**Kick-off: long-endurance inspection quadcopter**

Firms that inspect power lines, pipelines and wind farms tell us that their battery drones land too often. We will offer them a hydrogen fuel cell quadcopter with a steerable zoom camera. We plan 100 a year.

What it has to do:

- Carry 1 kg of payload, camera included. With the camera aboard it should weigh 8.0 kg.
- Fly for 80 minutes with the full payload, and be able to hover with it at 30 °C and 500 m altitude.
- Have a fuel cell rated at 1,340 W and a 25.8 V supply, which our customers' payloads already use. Their stations fill hydrogen at 350 bar.
- Land under control from 120 m if the fuel cell stops.
- Measure no more than 1.8 m across the blade tips in flight. For transport it must go into a van box of 750 × 700 × 700 mm inside. One person must get it ready without tools.
- Use our stock zoom block, 42 × 46 × 90 mm. The camera must pan 120° each way and tilt 80° down.
- Survive touching down at 1.5 m/s, level or with one side first.
- Work in light rain and on dusty sites. Whatever the dust clogs must come out for cleaning without tools.

The works cost should stay under $12,000 an aircraft, and any tooling must pay for itself within the first year's hundred.

We are a small machining and plastics shop. We do not lay up carbon composite, so don't plan on learning it for this job.

Please come back with a layout, the load cases and an honest list of what you expect to miss.

The designer's answer:

**What the aircraft must lift and survive**

The parts add up to an estimated 9.2 kg with the camera, not 8.0, so I size the lift for 9.5 kg with wiring and gas. That is 93 N, or 23 N a rotor. Control and gusts need twice that, 46 N. For a landing at 1.5 m/s I estimate 11.6 g at the belly and 19 g at the overhanging camera.

**Four large rotors inside 1.8 m**

Ideal hover power is T^1.5/√(2ρA). With 560 mm propellers, A is 0.985 m² and the result 580 W. With real losses and electronics I expect 1.15 kW. Propellers of 450 mm would need about 1.4 kW, more than the fuel cell's rating. On a 1,060 mm diagonal the discs stand 190 mm apart, and the tips span 1,620 mm.

Each propeller sits directly on a flat outer-rotor motor. Hover takes 0.58 N·m at 3,300 rpm; the motor is rated at 0.7 and peaks at 1.2. At 260 rpm/V, 4,700 rpm needs 18 V before winding losses, out of 25.8 V.

**Cylinder above, fuel cell below**

Four litres at 350 bar hold about 94 g of hydrogen. The cylinder is 130 mm across and 410 mm long. Slung under the fuel cell box, whose floor is 163 mm up, it would have 33 mm of ground clearance and block the exhaust. It therefore lies on top, in a closed trough that drains forward.

Cylinder valve and camera pull the centre of mass about 36 mm ahead of the rotors' middle. The front rotors then carry 0.5 + 36/750 = 55% of the weight and need 0.64 N·m, or about 0.67 with the full payload. That is close to the rating.

**Cells cooled by the air they breathe**

Seventy cells of 64 cm² give 32 A at 0.6 V each: 1,344 W. Their heat is (1.25 − 0.6) × 32 × 70 = 1,460 W. One 92 mm fan draws 50 L/s down through the cells, which warms the air by 24 K. Liquid cooling would add a pump and a radiator to an aircraft that is already too heavy.

A converter feeds the 25.8 V bus. A six-cell 1,050 mAh battery floats on it for gusts and emergencies. It holds 24 Wh; at 95% charge and after losses, that is about 65 s of loaded hover; a descent from 120 m takes about 38 s.

**Arms that fold without tools**

The arms are bought 25 mm carbon tubes. They fold down on a 4 mm pin below the arm's axis, so thrust presses the joint shut. Full thrust bends a front fold with 46 N × 0.30 m = 14 N·m. Even without the lock, that is 14,000/24 = 580 N on the pin. With a sideways fold, thrust would not press the joint shut. The lock is a hand-turned sleeve with an M33 × 1.5 thread. The thread is 9 mm long, so the sleeve is free after six turns and slides back along the arm. The blades swing back along the arms.

**A metal frame inside a plastic skin**

A load-bearing carbon shell is ruled out. Two 2 mm decks of 7075 hold each arm in two slit clamps, 32 mm apart between centres. I estimate up to 280 MPa in the decks in a level landing and 375 on one skid, so 6061, which yields near 275, will not do. Decks of 1.5 mm would see 500 on one skid, more than even 7075 is sure to bear.

The hull is then only a fairing: two thermoformed ASA halves, 1.2 mm thick. Injection tools of this size would not pay back over 100 aircraft. Forming asks for draft, so the halves meet where the body is widest. Metal bushes and shims pass through the belly, so the frame's screws clamp no plastic.

Each leg is a 20 mm carbon strut, splayed 30°, in a milled 7075 socket. The socket's foot is 7 mm thick and 36 mm wide: at the 30 mm of the rest it might see 470 MPa. A 10 mm beam ties the sockets together. A landing bends it with 105 N·m; its weakest section, 18 × 10 mm, sees 350 MPa.

**Processes for a hundred a year**

The fuel cell's tub, hood and duct are sintered nylon, because openings on several faces would need slides in a mould. Flat metal parts are laser-cut. Joints, pods and motor housings are turned or milled. The blades are moulded in glass-filled nylon, in a left and a right hand, 400 of each a year.

**Steering the camera**

Three direct-drive motors turn yaw, roll and pitch in series, each rated at 0.1 N·m with a 0.2 peak. Yaw has the most inertia, about 0.0023 kg·m²; reaching 120°/s in 0.1 s takes 0.05 N·m. The camera sits 15 mm off the roll axis to balance the pitch motor. A remaining 0.5 mm costs 0.51 kg × 9.81 × 0.5 mm = 2.5 mN·m on roll. Pitch turns only the camera, close to its middle.

The roll motor's bearings, 15 mm apart, carry 0.51 kg overhung by 72 mm. At 19 g they see 550 N against a static rating of 590.

Eight rubber balls isolate the gimbal from a bracket on two 6 mm ribs. One kilogram at 19 g bends each rib with 93 N × 130 mm = 12 N·m. At the front bolt hole, 2.6 mm of width and 19 mm of depth remain: 77 MPa. The bracket's 2.5 mm plate sees more at the ribs' front screws: 186 N × 45 mm on 71 mm of width makes 113 MPa, and 6061 yields near 275.

**Bought parts, leads and hoses**

I buy the cylinder, regulator, bipolar plates, membranes, fan, converter, battery, stators, magnets, controllers, autopilot, radio and zoom block. Hydrogen leaves the regulator at 0.55 bar in 6 × 4 mm hose. The speed controllers' leads run inside the arms, through a 13 mm bore at the fold, with 20 mm of slack. The gimbal's loom passes through hollow motor shafts. Small plugs on the power board have more ways the lower their voltage, so a lead cannot enter a socket of higher voltage than its own.

**Building and servicing it**

Floor, leg sockets and decks are fitted to the lower hull first, then the upper hull, arms and motors. The fuel cell is wired and tested in the open. Its tub goes on last and comes off again with nine screws and the purge hose, without unplugging a lead. The module is then bolted under the belly. Gimbal, covers, cylinder and propellers follow. The air filter is a cassette that slides out aft after one thumb screw.

**Check against the brief**

- Payload 1 kg: missed on thrust in hand, otherwise to be tested. The bracket carries it by calculation, but the front motors then hover at 0.67 of their rated 0.7 N·m and keep less than twice their hover thrust in hand. Taller and heavier stators must raise that rating, and the peak to at least 2 × 0.67 = 1.34 N·m, or more with the weight that the other changes add. Whether the controllers, the arms' fuses and the sagging bus can feed that peak is to be checked.
- Mass 8.0 kg: missed, at an estimated 9.2 kg, or 9.5 with wiring and gas. Aluminium and plastics instead of laid-up carbon are the main reason. I see no cheap way to shed 1.5 kg: can you sell it at this weight plus what the changes named here add?
- 80 minutes loaded: missed. 94 g × 33.3 Wh/g × 0.48 × 0.98 for the converter = 1.47 kWh, or 74 minutes at 1.2 kW. The cylinder must grow beyond 4 × 80/74 = 4.3 L, and the weight that all changes add be checked against the hot-day hover.
- Hover at 30 °C and 500 m: an estimated 1.28 kW of the 1.32 on the bus; to be tested at the final weight. Power grows with weight^1.5, so the 3% left lifts only some 0.2 kg more, which the changes may use up. If they do, larger propellers must cut the power; the 1.8 m leaves room for them, but they ask still more torque of the motors.
- 1,340 W: not shown yet. The calculated 1,344 W leaves almost nothing in hand and assumes 0.6 V a cell, so the stack must be measured at 32 A; if it gives less, it needs larger cells, as the converter's 70 V limit leaves room for only two more. 25.8 V: met while the fuel cell carries the load; the voltage sags when the battery helps. How low may it fall for your customers' payloads? If they cannot bear the sag, their outlet needs its own regulator. 350 bar filling: the cylinder is rated for it; the fit of its filling port at their stations is to be checked.
- Landing without the fuel cell: 65 s against 38 s; to be tested.
- 1.8 m in flight: met, 1.62 m.
- Van box: met, about 660 × 550 × 600 mm folded.
- No tools to get ready: met. Four sleeves are turned and eight blades swung out by hand.
- Zoom block: fits. Pan and tilt: met, 150° each way and 90°.
- Landing at 1.5 m/s: to be tested at the final weight, level and on one skid. On one skid the decks see 500 × 1.5/2 = 375 MPa and the leg sockets' feet 470 × 30/36 = 390, against a typical yield of 503 and a guaranteed one of about 470. The gimbal bearings have only 7% in hand, and a drop test must show whether they hold.
- Rain: to be tested. Motors and boards rely on varnish and potting; the shafts have no seals.
- Dust: missed in part. The filter cassette comes out by hand, but the converter's 2 mm cooling channels draw unfiltered air and lie behind the screwed tub. Their intake needs a filter that unclips by hand. The 2.8 mm gap under the board tray needs a seal, or air will go round that filter, and the cooling needs a test with both.
- Cost and payback of tooling: not costed. Before release, all parts and labour must be priced against the $12,000, and every tool and mould against what it saves on a hundred aircraft. Formed hulls, sintered housings and laser-cut plates help by avoiding large moulds.

With only the 150 A main fuse, a short could set an arm's leads on fire, so each arm has a 40 A fuse of its own on the power board. Full thrust takes 130 A, or 33 A an arm. One hazard remains: a partial short of 80 A warms the leads by some 25 K a second, so the fuse must open within about five seconds. One of 60 A warms them by 25 × (60/80)² = 14 K a second, which leaves about nine seconds, yet a 40 A fuse can carry 60 A for minutes. So the leads, their lugs and grommets must grow until they outlast the fuse at 60 A; both currents are then to be tested.

The model below still lacks the stronger stators, the larger cylinder, the thicker arm leads with their lugs and grommets, and the converter's filter and seal; all of them must be in it before release.

design.py (build123d, millimetres) builds the pieces and their assembly, and ends with product, the parts list, where each made piece names the folder of its shop programs. Its other words: bodies: what moves as one, the first standing still; joins: how the copies of a body hold; joints: a tree, each at 0 in the pose drawn; stops: copies that meet at the end of a range; cables: drawn only; order: each copy with the way it comes from, and how far; show: about six seconds of the product at work; in_place: wound, tied or threaded where it sits; yearly: how many are made in a year; spec: the ratings, loads, sizes and flows of such a product; drives: what moves each axis; tools: tool points with their payload; balances: it walks, flies, swims or balances. Part 1 of 5:

FILE: design.py
"""The nose points to -y, the aircraft's left side is +x."""

import functools
import math

from build123d import *


# ---------------------------------------------------------------- layout
WHEELBASE = 1060
MOTOR_XY = WHEELBASE / 2 / math.sqrt(2)
MOTOR_Z = 426  # height of an arm's axis under its motor
ARM_ANGLE, DIHEDRAL = 40, 3  # from the x axis; above the horizontal
ARM_LENGTH = MOTOR_XY / math.cos(math.radians(ARM_ANGLE)) / math.cos(math.radians(DIHEDRAL))  # from the centre plane
CORNERS = ["front left", "front right", "rear right", "rear left"]
HEADINGS = [-ARM_ANGLE, 180 + ARM_ANGLE, 180 - ARM_ANGLE, ARM_ANGLE]
HANDS = [1, -1, 1, -1]  # 1: the rotor turns clockwise, seen from above
FRONT_HINGE, REAR_HINGE = 191, 257  # stations of the folds along the arms
FOLD = 90  # the arms fold down between the skids, so that thrust closes their joints
BLADE_FOLD, BLADE_SWING = 90, (-109, 110)  # a blade is stowed at 90 and swings on to its hub
YAW, ROLL, PITCH = 150, 90, 90  # travel of the gimbal each way

# Metric threads: pitch, tap drill, clearance hole
THREAD = {2.5: (0.45, 2.05, 2.9), 3: (0.5, 2.5, 3.4), 4: (0.7, 3.3, 4.5), 5: (0.8, 4.2, 5.5)}
M25_CLEAR, M3_CLEAR, M4_CLEAR = (THREAD[d][2] for d in (2.5, 3, 4))
TAPPER, TAPPER_PILOT = 2.9, 2.3  # thread-forming screws in nylon
INSERT_L = 6  # heat-set inserts, in holes of d + 1
MILL_R = 3.1  # inside corners, for a 6 mm cutter
GLUE = 0.1  # bond gap on a diameter
TUBE_PLAY, LEAD_IN = 0.15, 0.5  # carbon tubes come within 0.1 of their size, so slit sockets are bored larger; chamfer at their mouths
KEY_D, KEY_L, KEY_AT, KEY_PLAY = 2, (6, 4), 4, 0.1  # dowels that clock the arms and stop the gimbal: two lengths; from a tube's end; in its notch

# ---------------------------------------------------------------- fuselage
WALL, THIN = 1.2, 1.2
BELLY = 338
# Plan outlines: height, half width, nose, tail. The tail is fullest where the halves meet, so that both leave their forming tools
HULL_ROWS = [(BELLY, 52, -165, 112), (342, 59, -175, 126), (353, 66, -183, 149), (378, 75, -190, 178), (400, 79.5, -192, 186), (406, 80, -191.5, 185.8), (422, 79.2, -189, 185.2),
             (442, 77.8, -182, 184.5), (464, 75, -165, 183.5), (482, 71, -140, 182), (495, 66, -110, 178), (503, 60, -86, 171)]
HULL_FULLNESS = 4  # exponent of the superellipse
SEAM = [(-200, 417), (-176, 423), (-152, 462), (-110, 485), (-55, 493), (220, 493)]  # (y, z) where the covers meet the hull
COVER_SPLIT, LAP, SEAM_GAP, SEAM_BLEND = -104, 8, 0.3, 45
ROOT_D, ROOT_BASE_D, ROOT_BLEND, ROOT_START = 36, 46, 20, 50
PARTING_Z = MOTOR_Z - ARM_LENGTH * math.sin(math.radians(DIHEDRAL))  # where the hull's halves meet at nose and tail
HULL_BOX = (-200, 200), (-230, 240), (BELLY - 25, 525)
LAP_STRIP, LAP_Y = (120, 12, 1.5), -3  # glued into the lower half, it locates the upper one: length, height, thickness; its middle
RIM_FRAME, RIM_FRONT = (478, 490, 2), 56  # glued under the rear rim, it seats the cover screws and the mast: from, to, thickness
BUTTON_AT, BUTTON_SLOPE, BUTTON_D, BUTTON_BEZEL = (75.6, -66, 457), (1, -0.03, 0.16), 19, 22
NUT_RISE = 0.4  # the button's nut bears on the hollow wall with its corners
GAUGE_AT, GAUGE_SIZE, GAUGE_LEAN, GAUGE_STEM = (74.5, -14, 467), (7, 24, 1.2), 10.5, (6, 6)
COVER_SCREW_X, COVER_SCREW_Y, COVER_SCREW_Z, COVER_PAD, COVER_SINK = 66, (64, 98), 486, 2, 6.5
TAIL_FACE, MAST_BOSS = 182, (8, 2)  # the skin at the mast; a boss's diameter, and how far behind that its insert starts
NOSE_HOLE, NOSE_SLOPE, GROMMET_D = (-20, -187.2, 366), (-0.05, -1, -0.28), 14
POWER_HOLE, POWER_HOLE_D = (30, 80, BELLY), 16  # the fuel cell's cables enter here
SENSOR_HOLE, SENSOR_SEAL = (8, -178, 451), (2.2, 4, 7)  # the pressure sensor's cable way; its seal: bore, outside, length
DRAINS, DRAIN_D = [(0, -127), (0, 76)], 4
BELLY_BUSH = (3.2, 7, 10, 1)  # through the belly, so that the frame's screws clamp only metal: bore, spigot, flange and its thickness
BUSH_Z = BELLY - BELLY_BUSH[3]

SHEET, DECK_T = 1.5, 2  # the floor; the two decks, which see 375 MPa in a landing on one skid
FLOOR_Z = BELLY + WALL
POST_L = 45
DECK_Z = FLOOR_Z + SHEET + POST_L
DECK_TOP = DECK_Z + DECK_T
CLAMP_AT, CLAMP_T, CLAMP_W, CLAMP_BOLT, CLINCH_HOLE = (40, 72), 8, 39, 16, 4.2  # stations along the arm; bolts from its axis
CLAMP_WINDOW = 20  # between the two clamps of an arm; the top deck is whole over the rear arms, where the cradle's posts stand
CLAMP_H = 2 * (MOTOR_Z - (ARM_LENGTH - sum(CLAMP_AT) / 2) * math.sin(math.radians(DIHEDRAL)) - DECK_TOP)
CLAMP_DROP = (CLAMP_AT[1] - CLAMP_AT[0]) / 2 * math.sin(math.radians(DIHEDRAL))  # of the bore; the outer clamp is the inner one turned over
TOP_DECK_Z = DECK_TOP + CLAMP_H
FRAME_TOP = TOP_DECK_Z + DECK_T
FLOOR_OUTLINE = [(27, -161), (42, -128), (48, -70), (48, 40), (45, 78), (28, 102)]  # left half
DECK_OUTLINE = [(28, -164), (48, -124), (73, -94), (52, -64), (52, 64), (73, 94), (48, 124), (28, 154)]  # left half
TOP_DECK_OUTLINE = [(14, -104), (45, -127), (73, -94), (51, -64), (51, 64), (73, 94), (45, 127), (14, 104)]  # left half
FLOOR_WINDOWS = [(0, -36, 44, 38), (0, -88, 72, 42), (0, 36, 44, 38), (0, 76, 28, 24), (0, -127, 22, 20)]  # x, y, width, length
DECK_WINDOWS = [(0, -80, 26, 52), (0, 0, 52, 88), (0, 70, 30, 36), (0, 111, 28, 14), (0, 139, 24, 22)]
TOP_DECK_WINDOWS = [(0, 0, 60, 68), (0, -62, 34, 28), (0, 84, 24, 22)]
MID_POSTS = [(x, y) for y in (-58, 58) for x in (-28, 28)]  # they stand on the leg beam
NOSE_POSTS = [(x, y) for y in (-142, -155) for x in (-21, 21)]
CHEEK_L, CHEEK_T, CHEEK_WINDOW, CHEEK_THREAD = 21, 6, (11, 21), 9  # two cheeks join floor and deck over the payload's bracket
TAIL_POST = (0, 96)
MODULE_BOLTS, BOLT_WAY = [(-23, -122), (23, -122), (-41, 27), (41, 27)], 9  # a key reaches them through the decks

# ---------------------------------------------------------------- cylinder and its cradle
TANK_D, TANK_Z, TANK_FRONT, TANK_REAR, TANK_TAIL = 130, 531, -168, 104, 56  # centres of the domes; depth of the rear one
NECK_D, NECK_END, NECK_THREAD = 28, -250, 18  # M18 x 1.5 neck
TANK_GAP = 2
VALVE_Y, COUPLING_Z = -273, 442
HOSE_D, HOSE_BORE, HOSE_GRIP = 6, 4, 6  # push-in fittings for 6 x 4 hose
STRAP_Y, STRAP_W, STRAP_T = (-154, 96), 12, 1  # two black straps at the cylinder's shoulders
BRIDGE, TUNNEL, SADDLE_T = (26, 461, 3), 1.8, 18  # a strap passes under a bridge in the cover: x, z and radius of its edges
PAD_SIZE, PAD_ANGLE, PAD_SQUEEZE = (14, 12, 5), 16, 1.5  # sponge
COVER_POST_L, CRADLE_POST_X, POST_SCREW_SEAT = 70, 43, 2.5
GNSS_AT, GNSS_D, GNSS_H, MAST_SCREW = (221, 530), 52, 12, (11, 482)  # (y, z) of its underside; (x, z)
MAST_D, MAST_FOOT, MAST_KNEE, MAST_WAY, MAST_PLAY = 11.5, 5, 194, 5, 0.05  # the last is room for the hull's paint

# ---------------------------------------------------------------- arms
TUBE_D, TUBE_BORE = 25, 23
SPIGOT_D, SPIGOT_L, SPIGOT_BORE, HINGE_BORE = TUBE_BORE - GLUE, 33, 21, 13
HINGE_D, HINGE_THREAD, HINGE_PITCH, ROOT_FLANGE, THREAD_END, TONGUE_FLANGE = 31.2, 33, 1.5, 17, -8, 12
PIN_D, PIN_L, PIN_X, PIN_Z = 4, 18, 10.5, -4.5  # below the arm's axis; behind the joint face
TONGUE_W, FORK_W, KNUCKLE_R, NOTCH_X, NOTCH_Z, NOTCH_R = 9, 9.2, 4, 6.5, 1.2, 2
STOP = 4.3  # from the pin to the tongue's flat and to the fork's floor, which meet when the arm is folded
TONGUE_L, FORK_L, TONGUE_FLAT = KNUCKLE_R - PIN_Z, STOP - PIN_Z, PIN_X + STOP
RING_GROOVE = (27.4, 14.5, 16.5)  # in the sleeve, for an O-ring 25 x 1.5 that grips the tube: diameter, from, to
SLEEVE_D, SLEEVE_BORE, SLEEVE_TAIL, SLEEVE_TRAVEL = 37, 31.4, 20, 30
CLIP_D, CLIP_L, CLIP_LUG, AERIAL_AT = 34, 41, (-39, 17, 10, -21), (-23, -18)  # lug: middle, length, width, height of its screw; (x, z) of the jack's seat
CLIP_BORE = TUBE_D + 0.3
CUP_L, CUP_W, CUP_PLAY = 4, 20, 0.8  # two lips of a clip hold the hull's halves together at the mouth of an arm root
AERIAL_L, COAX_HOLE, COAX_WAY, COAX_LINER = 236, 5, 4.2, (8.2, 12.2)  # the lead's U.FL plug passes the liner; the liner's ends, below the arm's axis; it also clocks the hinge root
SMA_D, SMA_PITCH, SMA_L, SMA_GRIP = 6.35, 0.706, 9.5, 7.5  # SMA jack, 1/4-36, with a two-hole flange: it goes in from outside, lead first
SMA_FLANGE, SMA_SCREW, SMA_CRIMP = (5.7, 16, 1.65), 6.1, (3.6, 7)
JACK_BOSS, JACK_TAPPER, JACK_PILOT = (9, 19), 2.2, 1.8
AERIAL_Z = AERIAL_AT[1] - SMA_FLANGE[2] - SMA_L + SMA_GRIP
TUBE_BUSH = (20, 2, 1)  # guards the cables at a stub's inner end: bore, depth, flange
TONGUE_KEY = 6  # from the tube's end, under the sleeve
ROOT_PROFILE = [(SPIGOT_D / 2 - 0.5, -ROOT_FLANGE - SPIGOT_L), (SPIGOT_D / 2, -ROOT_FLANGE - SPIGOT_L + 1), (SPIGOT_D / 2, -ROOT_FLANGE),
                (HINGE_THREAD / 2 - 1, -ROOT_FLANGE), (HINGE_THREAD / 2, -ROOT_FLANGE + 1), (HINGE_THREAD / 2, THREAD_END - 0.9),
                (HINGE_D / 2, THREAD_END), (HINGE_D / 2, -2.3), (HINGE_D / 2 - 2.3, 0)]
TONGUE_PROFILE = [(HINGE_D / 2, -TONGUE_L), (HINGE_D / 2, TONGUE_FLANGE - 0.4), (HINGE_D / 2 - 0.4, TONGUE_FLANGE), (SPIGOT_D / 2, TONGUE_FLANGE),
                  (SPIGOT_D / 2, TONGUE_FLANGE + SPIGOT_L - 1), (SPIGOT_D / 2 - 0.5, TONGUE_FLANGE + SPIGOT_L)]
DRILL_CONE = 0.3 * (SPIGOT_BORE - HINGE_BORE)
ROOT_INSIDE = [(SPIGOT_BORE / 2, ROOT_PROFILE[0][1]), (SPIGOT_BORE / 2, -13), (HINGE_BORE / 2, DRILL_CONE - 13), (HINGE_BORE / 2, -0.8), (HINGE_BORE / 2 + 0.8, 0)]
TONGUE_INSIDE = [(SPIGOT_BORE / 2, TONGUE_PROFILE[-1][1]), (SPIGOT_BORE / 2, 6), (HINGE_BORE / 2, 6 - DRILL_CONE), (HINGE_BORE / 2, 1 - TONGUE_L), (HINGE_BORE / 2 + 1, -TONGUE_L)]
PIN_FIT, PIN_PLAY, PIN_SINK = 0.02, 0.03, 5  # interference in the fork, play in the tongue, counterbore
SLEEVE_OUTSIDE = [(SLEEVE_D / 2 - 0.5, -ROOT_FLANGE + 0.3), (SLEEVE_D / 2, -ROOT_FLANGE + 0.8), (SLEEVE_D / 2, 11), (14, SLEEVE_TAIL)]
SLEEVE_RELIEF = (33.4, -7.5, -4.5)  # diameter, from, to
SLEEVE_TAIL_BORE = TUBE_D + 0.3

POD_FROM, POD_TO, POD_W, POD_TOP, POD_BOTTOM, POD_WALL, POD_ROOF = -42, 45, 46, 10, -15, 1.2, 2
POD_CHAMFER, POD_CORNER = 9, 8
POD_CLAMP_D, POD_CLAMP_END, POD_TUBE_END = 29, -77, -43
POD_CABLE_D, POD_CABLE_Z, POD_COVER_T = 12, -2, 0.8
POD_LUG, POD_PINCH, POD_PINCH_Z, SLIT = (17, 11, -22), (-72.5, -64.5), -18, 1.5  # lug: length, width, underside
SLIT_SAW = (63, -70, -36)  # diameter, x, z at its deepest
POD_SCREWS = [(x, y) for x in (-32, 35) for y in (-16.5, 16.5)]
POD_SCREW_DEPTH = 6.6
POD_CENTRE_HOLE, LEAD_HOLE = 12.6, (-24, 10)  # radius and diameter of the phase leads' way
ESC_SIZE, ESC_PAD = (52, 24, 10), 1

# Lift motor, heights above the arm's axis
MOTOR_D, MOTOR_BOLT_CIRCLE = 80, 30
STATOR_D, STATOR_BORE, STATOR_Z, STATOR_H, SLOTS, POLES = 70, 22, 22, 7, 24, 28
MAGNET_RING_D, AIR_GAP = 77.5, 0.3
BEARING_696, SHAFT_D, PILOT_D = (6, 15, 5), 6, 4
SHAFT_HEAD, PRELOAD = (8.4, 1.2), (8, 2)  # diameter, height: the head takes the thrust; a wave spring under the bell preloads the bearings
RING_FIT, JOURNAL = 0.01, SHAFT_D - 0.01  # the outer rings are pressed in; the g6 journal slides through the inner ones
UPPER_BEARING_Z, BASE_LIP_D, BASE_TOP, BASE_RIM, BASE_FLOOR = 29.5, 13, 35.7, 18.5, 12
BASE_OUTSIDE = [(31.5, POD_TOP), (32, POD_TOP + 0.5), (32, 12), (38, 16.5), (38, BASE_RIM), (12.5, BASE_RIM), (12.5, STATOR_Z),
                (STATOR_BORE / 2 - 0.02, STATOR_Z), (STATOR_BORE / 2 - 0.02, BASE_TOP - 0.5), (STATOR_BORE / 2 - 0.5, BASE_TOP)]
BASE_SEAT = (BEARING_696[1] - RING_FIT) / 2
BASE_INSIDE = [(BASE_SEAT + 0.3, POD_TOP), (BASE_SEAT, POD_TOP + 0.3), (BASE_SEAT, UPPER_BEARING_Z + BEARING_696[2]),
               (BASE_LIP_D / 2, UPPER_BEARING_Z + BEARING_696[2]), (BASE_LIP_D / 2, BASE_TOP)]
BASE_HUB, BASE_WELL, BASE_LEDGE = (12.5, 15), (17.5, 30.5), (35.5, 16)  # radius and top of the screws' ring; radii of the floor; radius and top of the ledge
BASE_VENT = (-LEAD_HOLE[0], LEAD_HOLE[1], 8)  # circle radius, diameter, count
BELL_RIM, BELL_CEILING, BELL_TOP = 19.5, 36.5, 41
BELL_OUTSIDE = [(MOTOR_D / 2 - 0.4, BELL_RIM), (MOTOR_D / 2, BELL_RIM + 0.4), (MOTOR_D / 2, 33), (MOTOR_D / 2 - 1.5, 34.5), (15, BELL_TOP)]
BELL_INSIDE = [(MAGNET_RING_D / 2 + 0.32, BELL_RIM), (MAGNET_RING_D / 2 + 0.02, BELL_RIM + 0.3), (MAGNET_RING_D / 2 + 0.02, 30),
               (38.2, 30), (38.2, 33.2), (26.5, BELL_CEILING), (12.5, BELL_CEILING)]
SHIM, CLIP_T, CLIP_GROOVE = (8, 0.5), 0.7, (5.7, 0.8)  # DIN 471 circlip for a 6 mm shaft
SHAFT_END, SHAFT_TIP, PRESS, SPACER = 7.5, 57, 0.03, (12.8, 14.9)  # spacer: bore, outside
SHAFT_PROFILE = [(SHAFT_D / 2 - 0.3, SHAFT_END), (JOURNAL / 2, SHAFT_END + 0.3), (JOURNAL / 2, BELL_CEILING - 0.5), (SHAFT_D / 2 + PRESS / 2, BELL_CEILING),
                 (SHAFT_D / 2 + PRESS / 2, BELL_TOP), (SHAFT_HEAD[0] / 2, BELL_TOP), (SHAFT_HEAD[0] / 2, BELL_TOP + SHAFT_HEAD[1]),
                 (PILOT_D / 2 - 0.02, BELL_TOP + SHAFT_HEAD[1]), (PILOT_D / 2 - 0.02, SHAFT_TIP - 0.5), (PILOT_D / 2 - 0.5, SHAFT_TIP)]
POD_ROOF_HOLES = [(POD_CENTRE_HOLE, [(0, 0)]), (LEAD_HOLE[1], [(-LEAD_HOLE[0], 0)]),
                  (M3_CLEAR, [(i * MOTOR_BOLT_CIRCLE / 8**0.5, j * MOTOR_BOLT_CIRCLE / 8**0.5) for i in (-1, 1) for j in (-1, 1)])]

# Folding propeller, 22 x 8.5 inch
PROP_D, PIVOT, BLADE_ROOT, BLADE_EYE = 560, 22, 4.4, 22
HUB_L, HUB_W, HUB_T, HUB_CAP_T, HUB_BOSS, HUB_SCREW = 62, 20, 4, 3, (21, 10), 7.5
PIVOT_D, PIVOT_BORE, PIVOT_PLAY, HEAD_RECESS = 8, 3.2, 0.2, (9, 1.5)  # a blade pulls with 1 kN on its sleeve: 16 MPa in its eye, 52 at the hole
PIVOT_WASHER, PTFE_T, WAVE_T, WAVE_GAP = (8.4, 16), 1.6, 0.5, 0.7
PIVOT_L = BLADE_ROOT + 2 * PTFE_T + WAVE_GAP
BLADE_Z = BELL_TOP + HUB_T + PTFE_T + BLADE_ROOT / 2
HUB_CAP_Z = BELL_TOP + HUB_T + PIVOT_L
# Blade sections: distance from the pivot, leading edge, trailing edge, angle, thickness
BLADE_ROWS = [(5, 9.5, -9.5, 0, 3.8), (12, 9.7, -10.5, 1.5, 3.8), (26, 11.5, -20, 11, 3.9), (42, 14, -34, 17, 3.7), (62, 15, -38, 18, 3.5), (108, 14, -34, 14, 3),
              (168, 11, -26, 10, 2.5), (228, 8, -19, 8, 2.1), (PROP_D / 2 - PIVOT, 6, -16, 7, 2)]
# Share of the chord, half thickness
AEROFOIL = [(0, 0), (0.05, 0.26), (0.18, 0.44), (0.36, 0.5), (0.6, 0.44), (0.82, 0.32), (0.94, 0.23), (0.99, 0.15), (1, 0)]
CAMBER, BLADE_SECTIONS = 0.03, 52

# ---------------------------------------------------------------- landing gear
TRACK, SKID_L, SKID_D, SKID_Z, STRUT_D, STRUT_BORE, SPLAY = 518, 624, 16, 13.5, 20, 18, 30
STRUT_TOP_Z = 330
STRUT_REACH = (STRUT_TOP_Z - SKID_Z) / math.cos(math.radians(SPLAY))  # from the skid's axis
STRUT_TOP_X = TRACK / 2 - STRUT_REACH * math.sin(math.radians(SPLAY))
TEE_D, TEE_END, TEE_SHOULDER, TEE_SPIGOT, TEE_BORE = 21, -11, 14, 25, 14
TEE_PROFILE = [(TEE_D / 2 - 4, TEE_END), (TEE_D / 2, TEE_END + 4), (TEE_D / 2, TEE_SHOULDER - 0.4), (TEE_D / 2 - 0.4, TEE_SHOULDER), (STRUT_BORE / 2 - GLUE / 2, TEE_SHOULDER),
               (STRUT_BORE / 2 - GLUE / 2, TEE_SHOULDER + TEE_SPIGOT - 1), (STRUT_BORE / 2 - 0.5, TEE_SHOULDER + TEE_SPIGOT)]
CAP_D, CAP_RING, CAP_L, CAP_DEPTH = 22, (27, 12, 20), 33, 28  # ring: diameter, from, to
LEG_SOCKET_W, LEG_BARREL, LEG_DEPTH, LEG_FOOT_T, LEG_PIN_AT, LEG_SLIT_AT = 30, 25, 34, 7, 26, 12
LEG_FOOT_W, LEG_FOOT_END = 36, 62  # the foot is wider than the rest of the socket, out to this x
# A plug is bonded into the strut's top. Of the 2.2 kN of shear in the socket in a landing at 1.5 m/s, it leaves 11 MPa to the carbon
STRUT_PLUG, PLUG_FLANGE, LEG_PIN_HOLE = (15, 60), 1.5, 4.1  # bore, length
PLUG_PROFILE = [(STRUT_BORE / 2 - 0.5, -STRUT_PLUG[1]), (STRUT_BORE / 2 - GLUE / 2, 1 - STRUT_PLUG[1]), (STRUT_BORE / 2 - GLUE / 2, -PLUG_FLANGE),
                (STRUT_D / 2 - 0.1, -PLUG_FLANGE), (STRUT_D / 2 - 0.1, -LEAD_IN), (STRUT_D / 2 - 0.1 - LEAD_IN, 0)]
STRUT_L = STRUT_REACH - TEE_SHOULDER - PLUG_FLANGE
LEG_BOLTS = [(x, y) for x in (26, 42) for y in (-7.5, 7.5)]
BEAM_SIZE, BEAM_WINDOW, BEAM_ARM, BEAM_BOSS = (96, 28, 10), (38, 10), 5, 9
BEAM_POST_L = POST_L - BEAM_SIZE[2]
LEG_SHIM = (26, 25)  # in a window of the belly, so that the leg bolts clamp only metal

# ---------------------------------------------------------------- fuel cell module
BOX_HALF, BOX_BOTTOM, BOX_TOP, BOX_REAR, HOOD_TOP, HOOD_HALF = 80, 163, 290, 100, 328, 50
BOX_ROWS = [(BOX_BOTTOM, -106, 50, -86), (242, -106, 50, -86), (268, -135, 64, -121), (BOX_TOP, -135, 64, -121)]  # height, front, its half width, start of the side
BOX_RAKE = (-15, 195)  # the bottom rises from this y to this height at the back
HOOD_REAR = (75, 45)  # at its foot and at its top
LOUVRES, LOUVRE_SLOT, LOUVRE_PITCH, LOUVRE_Z, LOUVRE_BAYS = 5, 3.8, 5.4, 300, [(-118, -72), (-68, -22), (-18, 38)]
ROOF_SLOTS = (14, 86, -67)  # more air comes in under the belly: width, length, y
TUB_SPLIT, TUB_LAP, TUB_LAP_X = -104, 2.5, 45  # the seam round the tub's front panel; a lap behind it is glued, from that x outward
HONEY, HONEY_PITCH, HONEY_Z, HONEY_ROWS = 9, 10.8, 222, 6
LID_SCREW_Y, LID_SCREW_Z = (-114.5, 88), 282
DUCT_SCREW, TRAY_SCREW_Z = (-12, 203), 180  # (y, z)
INLET_AT, SERVICE_AT = (-41, -135, 303), (28, -135, 302)
# The link's way and the power socket are on a panel that hangs on the hood, in a notch of the tub, so that the tub comes off without a lead
LINK_AT, LINK_WAY_D, OUTLET_AT = (45, BOX_REAR, 210), 12, (30, BOX_REAR, 232)
PANEL_X, PANEL_Z, PANEL_T, PANEL_LAP, PANEL_EAR = (7, 54), 201, 2.5, 3, (0, 210)  # its lap lies behind the tub's wall; (x, z) of the tub's screw in it
PANEL_HANGS = [(16, 284), (45, 284)]  # (x, z) of its own screws
# 70 cells of 64 cm2 give 32 A at 0.5 A/cm2 and 0.6 V: 1.34 kW, or 1.32 on the bus. Pushed to 38 A at 0.55 V they give 1.43 kW there, 8 V above the converter's limit
# Hovering with camera, harness and gas takes 1.15 kW; with the full payload 1.20, and 1.28 at 30 C and 500 m
# At 32 A, 1460 W of heat leave in 50 L/s of air through 4400 channels of 125 W/K in all, with the plates 28 K over the intake
STACK_Y, STACK_Z, CELLS, CELL_W, CELL_H, MEA_T = -7, 252, 70, 144, 56, 0.4
ANODE_T, FOIL_T, FIN_H, FIN_FOIL, FIN_PITCH, AIR_FIELD = 0.3, 0.1, 1.2, 0.05, 2, (-64, 60)  # the layers of a plate; x of its air channels
PLATE_T, BEAD, ANODE_RIB, ANODE_LANES = ANODE_T + FOIL_T + FIN_H, 0.8, 0.9, 13  # lanes in each of the hydrogen's two passes; ribs back 43% of the membrane, at 1.5 MPa
COLLAR_D, COLLAR_SLOTS = 8, (6, 0.8)  # at the ports, collars and backing rings make a solid column; slots in the rings let the gas in: count, width
PORT_X, PORT_Z, PORT_D = 65, 20, 5  # hydrogen enters above and leaves below, so that water drains to the purge valve
DOWEL_X, DOWEL_D, DOWEL_L = 68, 3, 158  # two insulating rods line up the sheets
STACK_HALF = ((CELLS + 1) * PLATE_T + CELLS * MEA_T) / 2
COLLECTOR_T, INSULATOR_T, END_T, END_W, END_H = 0.4, 1.5, 8, 146, 70
PORT_RING, PORT_WASHER = (6, 2), (5.3, 10, 1)  # O-ring in the insulator: bore, cord; PTFE washer under a valve
END_PITCH, END_RIB, END_SKIN, END_FLARE = 18.5, 2, 1.2, (3.5, 11)  # a rib widens into its bosses by so much, over so long
END_FACE = STACK_HALF + COLLECTOR_T + INSULATOR_T
TIE_RODS = [(i * END_PITCH, z) for z in (-31, 31) for i in (-3, -1, 1, 3)]
END_SCREW_X, END_SCREW_DEPTH, TIE_L, TIE_END, TAKE_UP = 2 * END_PITCH, 6.2, 180, 5.1, 1.5  # hood and duct allow the stack's length so much each way
SIDE_THREAD, CORNER_POCKET = (28, 7), 24.5  # the hood's screws in an end plate's sides: height, depth; the corner pockets end under them
# The stack hangs on two girders of the hood, and these on ribs under the mounting bosses: 20 MPa in a landing at 11.6 g
GIRDER_H, GIRDER_T, EAR_T, EAR_L, HOOD_RIB, KNEE_T, FRONT_RIB_Z = 16, 1.5, 3, 16, 1.5, 5, 312
DISC, DISC_PAIRS, DISC_CONE = (3.2, 8, 0.5), 4, 0.05  # bore, outside, thickness; a pack at each end of a rod presses with 700 N, 0.6 mm from free
PACK_L = DISC_PAIRS * (2 * DISC[2] + DISC_CONE)
TAB_AT, TAB_W = (-65, -46), 12  # a collector's screw, from the stack's centre
LUG_WIRE = (21.8, 2.8)  # the mouth of a cable lug, from its screw and above its face
FAN_S, FAN_T, FAN_PITCH, FAN_BORE, FAN_HUB, FAN_Z = 92, 38, 82.5, 88, 42, 168
SUMP, COLLAR_H, GRILLE = 96, 8, (9, 2)  # the fan's well in the tub's floor; its wall keeps the exhaust out of the tub; the slots and bars under it
FILTER_T, FILTER_RIM, FILTER_GRID, FILTER_X, FILTER_Y = 5, 3, 1.2, (-67, 63), (-81, 77)  # a cassette that is drawn out aft
FILTER_Z, FILTER_SCREW_Y, FILTER_TAB = BOX_TOP + THIN, 86, (30, 20, 2, 16)  # tab: width, length, thickness, height of its grip
BUFFER_D, BUFFER_HOLE, BUFFER_RING, BUFFER_WASHER, SLEEVE_TUBE = 14, 8, 4, (4.3, 12, 1), (4.2, 5)  # rubber bushes on through bolts
PROBE_AT, PROBE_SIZE = (-70, -38, 211.5), (4, 20)  # thermistor in the exhaust
SOLENOID_D, SOLENOID_L, SOLENOID_PORT = 14, 22, (13, 16)  # port: reach, height; it swings 3 mm clear of the tie rods
PURGE_L = 42  # the purge hose ends overboard, beside the fan's jet
TRAY_Z, CONVERTER_SIZE, BAY_Y, CONTROL_Z, CONTROL_SIZE, CONTROL_HOLES = 169, (76, 38, 20), -81.5, 195, (96, 40), (88, 32)
# The stack's fan also draws 2 L/s from under the tub through the converter's fins, up the tray's riser and into the duct: its 27 W warm it by 26 K
FINS, FIN_SLOT, FIN_DEPTH, FIN_STEP, INTAKE = 22, 2, 10, 3, (6, 8)  # intake slots in the floor's front edge: count, length
RISER_W, RISER_Y, RISER_TOP, HANGER_X = 66, (-59.8, -54.9), 203, 41  # the air's way; the tray hangs on two screws beside it
CONTROL_PLUGS = {"airframe": (42, 0), "purge": (28, -15), "fan": (7, -15), "sensor": (-13, -15), "inlet": (-28, -15), "stack": (-42, 0), "converter": (-28, 15)}
XT60, XT90 = (16, 8.4, 3.6, 4, 12.5), (22, 11, 5.5, 4.5, 16)  # width, thickness, half pitch and diameter of the pins, half pitch of a panel socket's screws
AS150 = (26, 13, 6, 7, None)

# ---------------------------------------------------------------- gimbal and camera
GIMBAL_Y, CAMERA_Z = -285, 188  # the camera hangs so low that its corners swing under the yaw link's loom
BRACKET_Z, BRACKET_T, DAMPER_H, DAMPER_PLATE, DAMPER_PLATE_T, DAMPER_HOLE = 315.5, 2.5, 15.5, 86, 2, 6
BRACKET_NECK, BRACKET_END, PAYLOAD_HOLE = 31, -137, (-8, -224, 12)  # half width; y; x, y, diameter
BRACKET_WINDOW = (0, -178, 30, 66)  # x, y, width, length
RIB_T, RIB_KNEE, RIB_TIP, RIB_TIP_H, RIB_SCREW_Y = 6, -161, -244, 5.5, -240
RIB_WINDOW, RIB_CHORD = (-167, -203), 3.5  # from, to; what is left above and below it
DAMPERS = [(i * a, j * b) for i in (-1, 1) for j in (-1, 1) for a, b in ((35, 23), (23, 35))]
YAW_TOP = BRACKET_Z - DAMPER_H - DAMPER_PLATE_T
GM_D, GM_L, GM_BASE, GM_FIXED_CIRCLE, GM_OUT_CIRCLE = 38, 24, 6.5, 30, 22  # gimbal motor
# The roll motor carries 0.51 kg overhung by 72 mm on bearings 15 mm apart: 29 N per g, so 550 N at 19 g against a static rating of 590, and 160 MPa in its shaft
BEARING_688, GM_PILOT, GM_HUB, GM_SEAT_TOP = (8, 16, 5), (19, 2), (12, 3), 18  # the base's pilot and the bell's hub stand in the links: diameter, height
GM_STATOR, GM_STATOR_Z, GM_RING_D, GM_CEILING, GM_BORE = (18, 31, 7), 10.5, 35.6, 20, 5
GM_NECK, GM_LUG, STOP_PIN_Z, STOP_PIN_DEPTH = (17.5, 3), (6, 3.6), 4.5, 8  # the base's neck: radius, z; a lug of the bell runs round it: width, z of its tip
STOP_LEAD = math.degrees(math.asin(GM_LUG[0] / GM_RING_D) + math.asin(KEY_D / GM_RING_D))  # a stop pin stands so far beyond the lug's middle
GM_BEARING_Z, GM_SHAFT_D, GM_SEAT = -GM_PILOT[1], BEARING_688[0], (BEARING_688[1] - RING_FIT) / 2
GM_BASE_OUTSIDE = [(GM_PILOT[0] / 2 - 0.3, GM_BEARING_Z), (GM_PILOT[0] / 2, GM_BEARING_Z + 0.3), (GM_PILOT[0] / 2, 0), (GM_D / 2 - 0.4, 0), (GM_D / 2, 0.4), (GM_D / 2, GM_NECK[1]),
                   GM_NECK, (GM_NECK[0], GM_BASE), (10, GM_BASE), (10, GM_STATOR_Z), (GM_STATOR[0] / 2 - 0.02, GM_STATOR_Z), (GM_STATOR[0] / 2 - 0.02, 18.7), (GM_STATOR[0] / 2 - 0.3, 19)]
GM_RIM, GM_MAGNETS_TOP = GM_BASE + 0.6, GM_STATOR_Z + GM_STATOR[2] + 0.5
GM_BELL_OUTSIDE = [(GM_D / 2, GM_LUG[1]), (GM_D / 2, GM_L - 0.6), (GM_D / 2 - 0.6, GM_L), (GM_HUB[0] / 2, GM_L), (GM_HUB[0] / 2, GM_L + GM_HUB[1] - 0.3), (GM_HUB[0] / 2 - 0.3, GM_L + GM_HUB[1])]
GM_BELL_INSIDE = [(GM_RING_D / 2 + 0.02, GM_LUG[1]), (GM_RING_D / 2 + 0.02, GM_MAGNETS_TOP), (16.8, GM_MAGNETS_TOP), (16.8, GM_CEILING)]
GM_LIP_D, GM_SHAFT_END, GM_CAP_H, GM_CAP_SEAT, GM_LEAD_HOLE = 14, -4.6, 10, 5, (13, 2.5)
LEAD_LINER, LOOM_LINER = (1.7, GM_LEAD_HOLE[1], 8), (4, GM_BORE, 34)  # bore, outside, length; the first reaches through the link
ENCODER, DRIVER_SIZE, DRIVER_Y = (20.5, 33, 1), (28, 16, 7), 31  # a ring under the stator, whose sensors read the rotor's magnets: bore, outside, thickness
GM_SPACER = (14, 15.9, GM_SEAT_TOP - GM_BEARING_Z - 2 * BEARING_688[2])  # parts the two outer rings, so that the spring can preload the inner ones
GM_SHIM_D, GM_CLIP_T, GM_CLIP_GROOVE = 10, 0.8, (7.6, 0.9)  # DIN 471 circlip for an 8 mm shaft
GM_BASE_INSIDE = [(GM_SEAT + 0.3, GM_BEARING_Z), (GM_SEAT, GM_BEARING_Z + 0.3), (GM_SEAT, GM_SEAT_TOP), (GM_LIP_D / 2, GM_SEAT_TOP), (GM_LIP_D / 2, GM_BASE_OUTSIDE[-1][1])]
GM_SHAFT_HEAD, GM_HUB_TOP, GM_JOURNAL = (10, 1), GM_L + GM_HUB[1], GM_SHAFT_D - 0.01  # diameter, height: what hangs on the bell bears on it
GM_SHAFT_PROFILE = [(GM_SHAFT_D / 2 - 0.3, GM_SHAFT_END), (GM_JOURNAL / 2, GM_SHAFT_END + 0.3), (GM_JOURNAL / 2, GM_CEILING - 0.5), (GM_SHAFT_D / 2 + PRESS / 2, GM_CEILING),
                    (GM_SHAFT_D / 2 + PRESS / 2, GM_HUB_TOP), (GM_SHAFT_HEAD[0] / 2, GM_HUB_TOP), (GM_SHAFT_HEAD[0] / 2, GM_HUB_TOP + GM_SHAFT_HEAD[1])]
PILOT_HOLE, HUB_HOLE, BRANCH_HOLE = GM_PILOT[0] + 0.3, GM_HUB[0] + 0.3, 3  # in the links and plates; the branch of the loom passes the last
LINK_T, LINK_W, LINK_R = 4, 18, 6
# The loom turns out of a shaft on to the link's inner face, where a cable tie keeps it out of the camera's way
LOOM_D, LOOM_LIE, LOOM_TIE_AT = 2, 1.1, 24  # diameter; its middle from the link; the tie from the shaft
LOOM_TIE, LOOM_TIE_HEAD = (2.5, 1), (4.5, 3.5)  # width, thickness; side, height
ROLL_BACK, YAW_LINK_KNEE = 96, 66  # behind the yaw axis: the roll motor's fixed face; the first bend
CASE_W, CASE_H, CASE_L, CASE_CORNER, CASE_WALL, CASE_SIDE, FRONT_T, BACK_T = 66, 70, 98, 6, 1.2, 2.5, 6, 1.5
CASE_SCREWS, CASE_SCREW_DEPTH, FRONT_SINK = [(x, z) for x in (-26, 26) for z in (-28, 28)], 7, (5, 3)
LENS_D, LENS_RECESS, FRONT_BEVEL = 32, (42, 3), 4
SIDE_PLATE, SIDE_SCREWS, SIDE_WINDOW = (58, 44, 2), (48, 32), 29
BLOCK_SIZE, BLOCK_SCREW = (42, 90, 46), 14
TRIM_X = 15  # the camera sits so far left of the roll axis that it balances the pitch motor
PITCH_FACE = CASE_W / 2 + SIDE_PLATE[2] + GM_L - TRIM_X  # the pitch motor's fixed face, from the roll axis
DROP_PIN, DROP_HEAD, DROP_SLACK = 2.4, (9, 1.5), 2  # two pins through dampers catch the gimbal if these let go

# ---------------------------------------------------------------- avionics
BUS = 25.8  # volts: 4.3 a cell of the battery
PDB_SIZE, PDB_HOLES, PCB_T, BOARD_POST = (72, 68), (64, 54), 1.6, 8
SUPPLY_PLUG, BUS_PAD, BUS_HOLE = (31, 13), 4.4, 4.4  # on the power board: (x, y) of the small plugs; x and hole of the bus leads
# The motor leads end in ring lugs, which pass every bore of an arm. They are screwed down through the top deck's window: plus by M4, minus by M3
ARM_PADS, PAD_PITCH, TERMINAL, TERMINAL_HOLE = (17, 27), 12, (7, 4), {3: 3.2, 4: 4.3}  # (x, y) of a pair; a terminal's side and height; the board's hole under it
TERMINAL_PITCH, TERMINAL_PIN_HOLE = 5.87, 1.85  # of a terminal's four solder pins, as Wuerth WP-THRBU
ARM_FUSE, FUSE_Y = (3.1, 10.1, 3.1), 15  # between the bus and each arm's plus terminal
RING_PALM, RING_T, RING_BARREL = {3: 5.5, 4: 7}, 0.8, (3.2, 4.5, 10.5)  # barrel: diameter, from, to
AUTOPILOT_Y, AUTOPILOT_SIZE, FOAM_T = -62, (50, 44, 16), 3
SWITCH_Y, SWITCH_SIZE = 54, (50, 30, 14)
RADIO_Y, RADIO_SIZE = -141, (32, 38, 16)
BATTERY_Y, BATTERY_SIZE, BATTERY_Z = 139, (74, 36, 38), 399
BATTERY_SOCKET, PLUG_L, ANGLED_PLUG_L = (-24, BATTERY_Y - BATTERY_SIZE[1] / 2, 430.5), 20, 14
TRAY_SCREWS = [(x, BATTERY_Y + y) for x in (-20, 20) for y in (-9, 9)]

LOW = (Align.CENTER, Align.CENTER, Align.MIN)
HIGH = (Align.CENTER, Align.CENTER, Align.MAX)


# ================================================================ places
def at(origin, z_dir=(0, 0, 1), x_dir=None):
    """A place whose z axis points along z_dir."""
    return Plane(origin, x_dir or ((0, 1, 0) if abs(z_dir[0]) > 0.5 else (1, 0, 0)), z_dir).location


def polar(radius, count, start=0):
    return [(radius * math.cos(a), radius * math.sin(a)) for a in (math.radians(start + 360 * k / count) for k in range(count))]


def grid(x, y):
    """The corners of a rectangle about the origin."""
    return [(i * x / 2, j * y / 2) for i in (-1, 1) for j in (-1, 1)]


UP, DOWN, LEFT, RIGHT, AFT, FORE = (0, 0, 1), (0, 0, -1), (1, 0, 0), (-1, 0, 0), (0, 1, 0), (0, -1, 0)
STATIONS = [FRONT_HINGE, FRONT_HINGE, REAR_HINGE, REAR_HINGE]
MOTORS = [Pos(math.copysign(MOTOR_XY, math.cos(math.radians(h))), math.copysign(MOTOR_XY, math.sin(math.radians(h))), MOTOR_Z) * Rot(0, 0, h) * Rot(0, -DIHEDRAL, 0) for h in HEADINGS]
ARMS = [motor * Pos(-ARM_LENGTH, 0, 0) for motor in MOTORS]
ROOT_ENDS = [s - ROOT_FLANGE - CLIP_L for s in STATIONS]
MOUTHS = [arm * at((s, 0, 0), LEFT, DOWN) for arm, s in zip(ARMS, ROOT_ENDS)]
FOLDS = [arm * Pos(s, 0, 0) for arm, s in zip(ARMS, STATIONS)]
HINGES = [fold * at((0, 0, 0), LEFT, DOWN) for fold in FOLDS]
CLAMPS = [arm * Pos(s, 0, 0) * Rot(0, DIHEDRAL, 0) * Rot(0, turn, 0) * Pos(0, 0, CLAMP_DROP) for arm in ARMS for s, turn in zip(CLAMP_AT, (0, 180))]
CLAMP_BOLTS = [tuple((clamp * Pos(0, y, 0)).position)[:2] for clamp in CLAMPS for y in (-CLAMP_BOLT, CLAMP_BOLT)]
CLAMP_WINDOWS = [tuple((arm * Pos(sum(CLAMP_AT) / 2, 0, 0)).position)[:2] for arm in ARMS]
HUBS = [motor * Rot(0, 0, 90) for motor in MOTORS]
PIVOTS = [hub * Rot(0, 0, turn) * Pos(PIVOT, 0, 0) for hub in HUBS for turn in (0, 180)]
SIDES = [Rot(0, 0, 0), Rot(0, 0, 180)]
LEGS = [side * Pos(TRACK / 2, 0, SKID_Z) * Rot(0, -SPLAY, 0) for side in SIDES]
SADDLES = [Pos(0, y, 0) for y in STRAP_Y]
CRADLE_POSTS = [(side * CRADLE_POST_X, STRAP_Y[1]) for side in (-1, 1)]
NOSE_SEAT, CRADLE_SEAT = DECK_TOP + COVER_POST_L, FRAME_TOP + POST_L
PAD_SEATS = [Pos(0, 0, TANK_Z) * Rot(0, a, 0) * Pos(0, 0, -TANK_D / 2 - PAD_SIZE[2] + PAD_SQUEEZE) for a in (-PAD_ANGLE, PAD_ANGLE)]
STACK = Pos(0, STACK_Y, STACK_Z)
END_PLATES = [STACK * at((0, -END_FACE, 0), FORE), STACK * at((0, END_FACE, 0), AFT)]  # the rear one is upside down
SOLENOIDS = [plate * Pos(PORT_X, PORT_Z, END_T + PORT_WASHER[2]) * Rot(0, 0, turn) for plate, turn in zip(END_PLATES, (180, 90))]  # supply, purge
PURGE_PIPE = SOLENOIDS[1] * at((SOLENOID_PORT[0] - HOSE_GRIP, 0, SOLENOID_PORT[1]), LEFT)
LUGS = [STACK * at((TAB_AT[0], side * (STACK_HALF + COLLECTOR_T), TAB_AT[1]), (0, side, 0), way) for side, way in ((-1, DOWN), (1, LEFT))]  # minus, plus
SERVICE, OUTLET = at(SERVICE_AT, FORE), at(OUTLET_AT, AFT)
BATTERY_PLUG, OUTLET_PLUG = at(BATTERY_SOCKET, FORE), OUTLET * Pos(0, 0, 6)
CAMERA = Pos(0, GIMBAL_Y, CAMERA_Z)
SIGHT = CAMERA * at((TRIM_X, 0, 0), FORE)
CASE_WINDOW = at((-CASE_W / 2, 0, 0), RIGHT, UP)
CAMERA_SIDE = SIGHT * CASE_WINDOW
GIMBAL_MOTORS = [at((0, GIMBAL_Y, YAW_TOP), DOWN, AFT), CAMERA * at((0, ROLL_BACK, 0), FORE, UP), CAMERA * at((-PITCH_FACE, 0, 0), LEFT, AFT)]
LINK_FACES = [motor * Pos(0, 0, GM_L + LINK_T) * Rot(0, 0, turn) for motor, turn in zip(GIMBAL_MOTORS, (0, 90))]  # the inner ones; x runs along the link
MOTOR_CAPS = [motor * Pos(0, 0, -thick) * Rot(180, 0, 0) for motor, thick in zip(GIMBAL_MOTORS, (DAMPER_PLATE_T, LINK_T, LINK_T))]

STOP_HOLES = {reach: [Rot(0, 0, side * (reach + STOP_LEAD)) * at((GM_D / 2, 0, STOP_PIN_Z), RIGHT) for side in (-1, 1)] for reach in (YAW, ROLL, PITCH)}
TERMINALS = {d: [(math.copysign(ARM_PADS[0], motor.position.X) + side * PAD_PITCH / 2, math.copysign(ARM_PADS[1], motor.position.Y)) for motor in MOTORS] for d, side in ((4, 1), (3, -1))}
PDB_TOP = DECK_TOP + BOARD_POST + PCB_T
RINGS = {d: [Pos(x, y, PDB_TOP + TERMINAL[1]) * Rot(0, 0, math.copysign(90, y)) for x, y in spots] for d, spots in TERMINALS.items()}
RIB_SCREWS = [(x, RIB_SCREW_Y) for x, _ in NOSE_POSTS[:2]]
DROP_PINS = [Pos(x, GIMBAL_Y + y, BRACKET_Z + BRACKET_T + 1.2) for x, y in (DAMPERS[0], DAMPERS[-2])]
NOSE_GROMMET = at(NOSE_HOLE, NOSE_SLOPE, (1, NOSE_SLOPE[0], 0)) * Pos(0, 0, -WALL)
BUTTON = at(BUTTON_AT, BUTTON_SLOPE, (-BUTTON_SLOPE[1], 1, 0))
GAUGE = Pos(GAUGE_AT) * Rot(0, -GAUGE_LEAN, 0) * at((0, 0, 0), LEFT)
COVER_SCREWS = [at((side * COVER_SCREW_X, y, COVER_SCREW_Z), (side, 0, 0)) for side in (1, -1) for y in COVER_SCREW_Y]
MAST_SCREWS = [at((side * MAST_SCREW[0], TAIL_FACE, MAST_SCREW[1]), AFT) for side in (1, -1)]
MAST_FOOT_AT = at((0, TAIL_FACE, MAST_SCREW[1]), AFT)
LAP_STRIPS = [Pos(0, LAP_Y) * side * Pos(0, -LAP_Y) for side in SIDES]
LID_SCREWS = [at((side * BOX_HALF, y, LID_SCREW_Z), (side, 0, 0)) for side in (1, -1) for y in LID_SCREW_Y]
DUCT_SCREWS = [at((side * BOX_HALF, *DUCT_SCREW), (side, 0, 0)) for side in (1, -1)]
BEVEL = Vector(BOX_HALF - BOX_ROWS[0][2], BOX_ROWS[0][3] - BOX_ROWS[0][1], 0)  # along a front corner face of the tub
BEVELS = [at((side * (BOX_ROWS[0][2] + BEVEL.X / 2), BOX_ROWS[0][1] + BEVEL.Y / 2, 0), (side * BEVEL.Y, -BEVEL.X, 0), (BEVEL.X, side * BEVEL.Y, 0)) for side in (1, -1)]
TRAY_EARS = [bevel * Pos(-6 * side, TRAY_SCREW_Z, 0) for bevel, side in zip(BEVELS, (1, -1))]
END_Y = [STACK_Y + side * (END_FACE + END_T / 2) for side in (-1, 1)]
END_SCREWS = [(x, y) for y in END_Y for x in (-END_SCREW_X, END_SCREW_X)]
HOOD_SCREWS = [at((side * (END_W / 2 + EAR_T), y, STACK_Z + SIDE_THREAD[0]), (side, 0, 0)) for y in END_Y for side in (1, -1)]
HANGER_SCREWS = [at((side * HANGER_X, sum(RISER_Y) / 2, RISER_TOP - 2), DOWN) for side in (1, -1)]
PANEL_EAR_SCREW = at((PANEL_EAR[0], BOX_REAR, PANEL_EAR[1]), AFT)
HANG_SCREWS = [at((x, BOX_REAR, z), AFT) for x, z in PANEL_HANGS]
TUB_SCREWS = [*LID_SCREWS, *DUCT_SCREWS, *TRAY_EARS, PANEL_EAR_SCREW]
FAN_SCREWS = [(x, STACK_Y + y) for x, y in grid(FAN_PITCH, FAN_PITCH)]
CONTROL_SCREWS = [(x, BAY_Y + y) for x, y in grid(*CONTROL_HOLES)]
CONVERTER_SCREWS = [(-25, BAY_Y), (25, BAY_Y)]
PANEL_SCREWS = [socket * Pos(side * size[4], 0, 0) for socket, size in ((SERVICE, XT60), (OUTLET, XT90)) for side in (-1, 1)]
LEG_SHIM_X = (LEG_BOLTS[0][0] + LEG_BOLTS[-1][0]) / 2
LEG_HOLES = [(side * x, y) for side in (1, -1) for x, y in LEG_BOLTS]
FRAME_SCREWS = [*MID_POSTS, *NOSE_POSTS, TAIL_POST]
BELLY_HOLES = [(BELLY_BUSH[1] + 0.5, FRAME_SCREWS), (BUFFER_HOLE, MODULE_BOLTS), (POWER_HOLE_D, [POWER_HOLE[:2]]), (DRAIN_D, DRAINS)]
CHEEKS = [at((x, (NOSE_POSTS[0][1] + NOSE_POSTS[2][1]) / 2, DECK_Z - POST_L / 2), LEFT) for x, _ in NOSE_POSTS[:2]]
# The upper half's holes, from outside: place, diameter
SIDE_HOLES = [(BUTTON, BUTTON_D + 0.5), (GAUGE, GAUGE_STEM[0] + 0.2), *((screw, COVER_SINK) for screw in COVER_SCREWS),
              (MAST_FOOT_AT, MAST_WAY), *((screw, M3_CLEAR) for screw in MAST_SCREWS)]


# ================================================================ shapes that several pieces share
def outline(points, plane=Plane.XY, radius=0):
    """A polygon on a plane, its corners rounded."""
    with BuildSketch(plane) as sketch:
        with BuildLine():
            Polyline(*points, close=True)
        make_face()
        if radius:
            fillet(sketch.vertices(), radius)
    return sketch.sketch


def section(points):
    """Half of a turned piece's section, from (radius, z) points."""
    return outline(points, Plane.XZ)


def both_sides(half):
    return [*half, *((-x, y) for x, y in reversed(half))]


def rod(place, d, length):
    """A cylinder that starts at a place and runs along its z."""
    return Solid.make_cylinder(d / 2, length).moved(place)


def bore(place, d, depth):
    """A hole that goes in from a place, against its z."""
    return rod(place * Pos(0, 0, -depth), d, depth)


def led_in(place, d, depth):
    """The same, with a chamfer at its mouth."""
    return [bore(place, d, depth), Solid.make_cone(d / 2, d / 2 + LEAD_IN, LEAD_IN).moved(place * Pos(0, 0, -LEAD_IN))]


def block(x, y, z):
    """A box between two values on each axis."""
    return Solid.make_box(x[1] - x[0], y[1] - y[0], z[1] - z[0], Plane((x[0], y[0], z[0])))


def evenly(rows, count):
    """Rows at even steps, on curves that pass through the given ones and never overshoot them."""
    steps = [math.hypot(b[0] - a[0], max(abs(v - u) for u, v in zip(a[1:3], b[1:3]))) for a, b in zip(rows, rows[1:])]
    rates = [[(v - u) / h for u, v in zip(a, b)] for a, b, h in zip(rows, rows[1:], steps)]
    slopes = [rates[0], *([2 * p * q / (p + q) if p * q > 0 else 0 for p, q in zip(a, b)] for a, b in zip(rates, rates[1:])), rates[-1]]
    out = []
    for i in range(count):
        s, k = i * sum(steps) / (count - 1), 0
        while k < len(steps) - 1 and s > steps[k]:
            s, k = s - steps[k], k + 1
        t, h = s / steps[k], steps[k]
        out.append([(1 + 2 * t) * (1 - t) ** 2 * a + t * (1 - t) ** 2 * h * p + t * t * (3 - 2 * t) * b + t * t * (t - 1) * h * q
                    for a, b, p, q in zip(rows[k], rows[k + 1], slopes[k], slopes[k + 1])])
    return out


# ================================================================ fuselage
def hull_plan(z, half, nose, tail):
    """The fuselage's outline at one height: a superellipse in a left and a right half."""
    turns = [math.pi * k / 14 for k in range(15)]
    reach = [(abs(math.sin(t)) ** HULL_FULLNESS + abs(math.cos(t)) ** HULL_FULLNESS) ** (-1 / HULL_FULLNESS) for t in turns]
    points = [(half * r * math.sin(t), (nose + tail) / 2 - (tail - nose) / 2 * r * math.cos(t)) for t, r in zip(turns, reach)]
    lead = half * turns[1]
    return Wire([Edge.make_spline([Vector(side * x, y, z) for x, y in points], [Vector(side * lead, 0, 0), Vector(-side * lead, 0, 0)],
                                  parameters=list(range(15)), scale=False) for side in (1, -1)])


@functools.cache
def hull_body(wall=0.0):
    """The fuselage without its arm roots; with a wall, the room inside it."""
    rows = evenly(HULL_ROWS, 25)
    inner = []
    for k, row in enumerate(rows):
        a, b = rows[max(k - 1, 0)], rows[min(k + 1, len(rows) - 1)]
        slant = [math.hypot(1, (b[i] - a[i]) / (b[0] - a[0])) for i in (1, 2, 3)]
        inner.append((row[0], row[1] - wall * slant[0], row[2] + wall * slant[1], row[3] - wall * slant[2]))
    body = Solid.make_loft([hull_plan(*row) for row in inner])
    return (body & block((-99, 99), (-220, 220), (BELLY + wall, HULL_ROWS[-1][0] - wall))).solid() if wall else body


def arm_root(k, wall=0.0):
    """The tapered root of an arm; with a wall, the room inside it."""
    start = ROOT_START + wall
    length = ROOT_ENDS[k] - start
    base = ROOT_D + (ROOT_BASE_D - ROOT_D) * length / (ROOT_ENDS[k] - ROOT_START)
    return Solid.make_cone(base / 2 - wall, ROOT_D / 2 - wall, length).moved(ARMS[k] * at((start, 0, 0), LEFT, DOWN))


@functools.cache
def fuselage(wall=0.0):
    """The fuselage with its four arm roots blended in; with a wall, the room inside it."""
    with BuildPart() as body:
        add(hull_body(wall))
        for k in range(4):
            add(arm_root(k, wall))
        cones = body.faces().filter_by(GeomType.CONE)
        fillet([e for f in cones for e in f.edges() if e.geom_type == GeomType.BSPLINE], ROOT_BLEND + wall)
    return body.part


def below_parting():
    """The hull's halves meet in a shallow V that holds the axes of all four arms."""
    (_, half), (front, rear), (bottom, _) = HULL_BOX
    edge = PARTING_Z + half * math.tan(math.radians(DIHEDRAL)) / math.cos(math.radians(ARM_ANGLE))
    return Solid.extrude(outline([(0, PARTING_Z), *both_sides([(half, edge), (half, bottom)])], Plane.XZ.offset(-front)).face(), (0, rear - front, 0))


@functools.cache
def above_seam():
    with BuildPart() as top:
        with BuildSketch(Plane.YZ):
            with BuildLine():
                FilletPolyline(*SEAM, radius=SEAM_BLEND)
                Polyline(SEAM[-1], (SEAM[-1][0], 560), (SEAM[0][0], 560), SEAM[0])
            make_face()
        extrude(amount=110, both=True)
    return top.part


def leg_windows():
    with BuildSketch(Plane.XY.offset(BELLY)) as windows:
        with Locations((-LEG_SHIM_X, 0), (LEG_SHIM_X, 0)):
            RectangleRounded(LEG_SHIM[0] + 1, LEG_SHIM[1] + 1, 3.5)
    return windows.sketch


def make_lower_hull():
    with BuildPart() as hull:
        add(fuselage())
        add(below_parting(), mode=Mode.INTERSECT)
        add(fuselage(WALL), mode=Mode.SUBTRACT)
        extrude(leg_windows(), WALL, UP, mode=Mode.SUBTRACT)
        add([rod(Pos(x, y, BELLY), d, WALL) for d, spots in BELLY_HOLES for x, y in spots], mode=Mode.SUBTRACT)
        add(rod(NOSE_GROMMET * Pos(0, 0, -2), GROMMET_D, 6), mode=Mode.SUBTRACT)
    return hull.part


def make_upper_hull():
    with BuildPart() as hull:
        add(fuselage())
        add([above_seam(), below_parting()], mode=Mode.SUBTRACT)
        add(fuselage(WALL), mode=Mode.SUBTRACT)
        add([rod(place * Pos(0, 0, -4), d, 12) for place, d in SIDE_HOLES], mode=Mode.SUBTRACT)
    return hull.part


def make_lap_strip():
    length, height, thick = LAP_STRIP
    middle = PARTING_Z + HULL_ROWS[5][1] * math.tan(math.radians(DIHEDRAL)) / math.cos(math.radians(ARM_ANGLE))
    with BuildPart() as strip:
        add(block((0, 99), (LAP_Y - length / 2, LAP_Y + length / 2), (middle - height / 2, middle + height / 2)))
        add(hull_body(WALL + GLUE), mode=Mode.INTERSECT)
        add(hull_body(WALL + GLUE + thick), mode=Mode.SUBTRACT)
    return strip.part


def make_rim_frame():
    (low, high, thick), seat = RIM_FRAME, COVER_SCREW_X - COVER_PAD
    boss, behind = MAST_BOSS
    with BuildPart() as frame:
        add(block((-99, 99), (RIM_FRONT, 220), (low, high)))
        add(hull_body(WALL + GLUE + thick), mode=Mode.SUBTRACT)
        add([block(sorted((side * seat, side * 99)), (y - 6, y + 6), (low, high)) for side in (1, -1) for y in COVER_SCREW_Y])
        add([bore(screw, boss, behind + INSERT_L + 1) for screw in MAST_SCREWS])
        add(hull_body(WALL + GLUE), mode=Mode.INTERSECT)
        add(block((-seat, seat), (RIM_FRONT, COVER_SCREW_Y[1] + 6), (low, high)), mode=Mode.SUBTRACT)
        add([*(bore(screw, M3_CLEAR, COVER_PAD) for screw in COVER_SCREWS), *(rod(screw, COVER_SINK, 8) for screw in COVER_SCREWS)], mode=Mode.SUBTRACT)
        add([bore(MAST_FOOT_AT, MAST_WAY, 8), *(bore(screw, 4, behind + INSERT_L + 1) for screw in MAST_SCREWS)], mode=Mode.SUBTRACT)
    return frame.part


def trough(grow):
    """The room that the cylinder takes in the covers."""
    r = TANK_D / 2 + TANK_GAP + grow
    with BuildPart() as room:
        with BuildSketch(Plane((0, 0, TANK_Z), AFT, RIGHT).rotated((0, 180, 0))):
            with BuildLine():
                dome = EllipticalCenterArc((TANK_REAR, 0), TANK_TAIL + TANK_GAP + grow, r, start_angle=0, arc_size=90)
                Polyline(dome @ 1, (-220, r), (-220, 0), dome @ 0)
            make_face()
        revolve(axis=Axis((0, 0, TANK_Z), AFT))
    return room.part
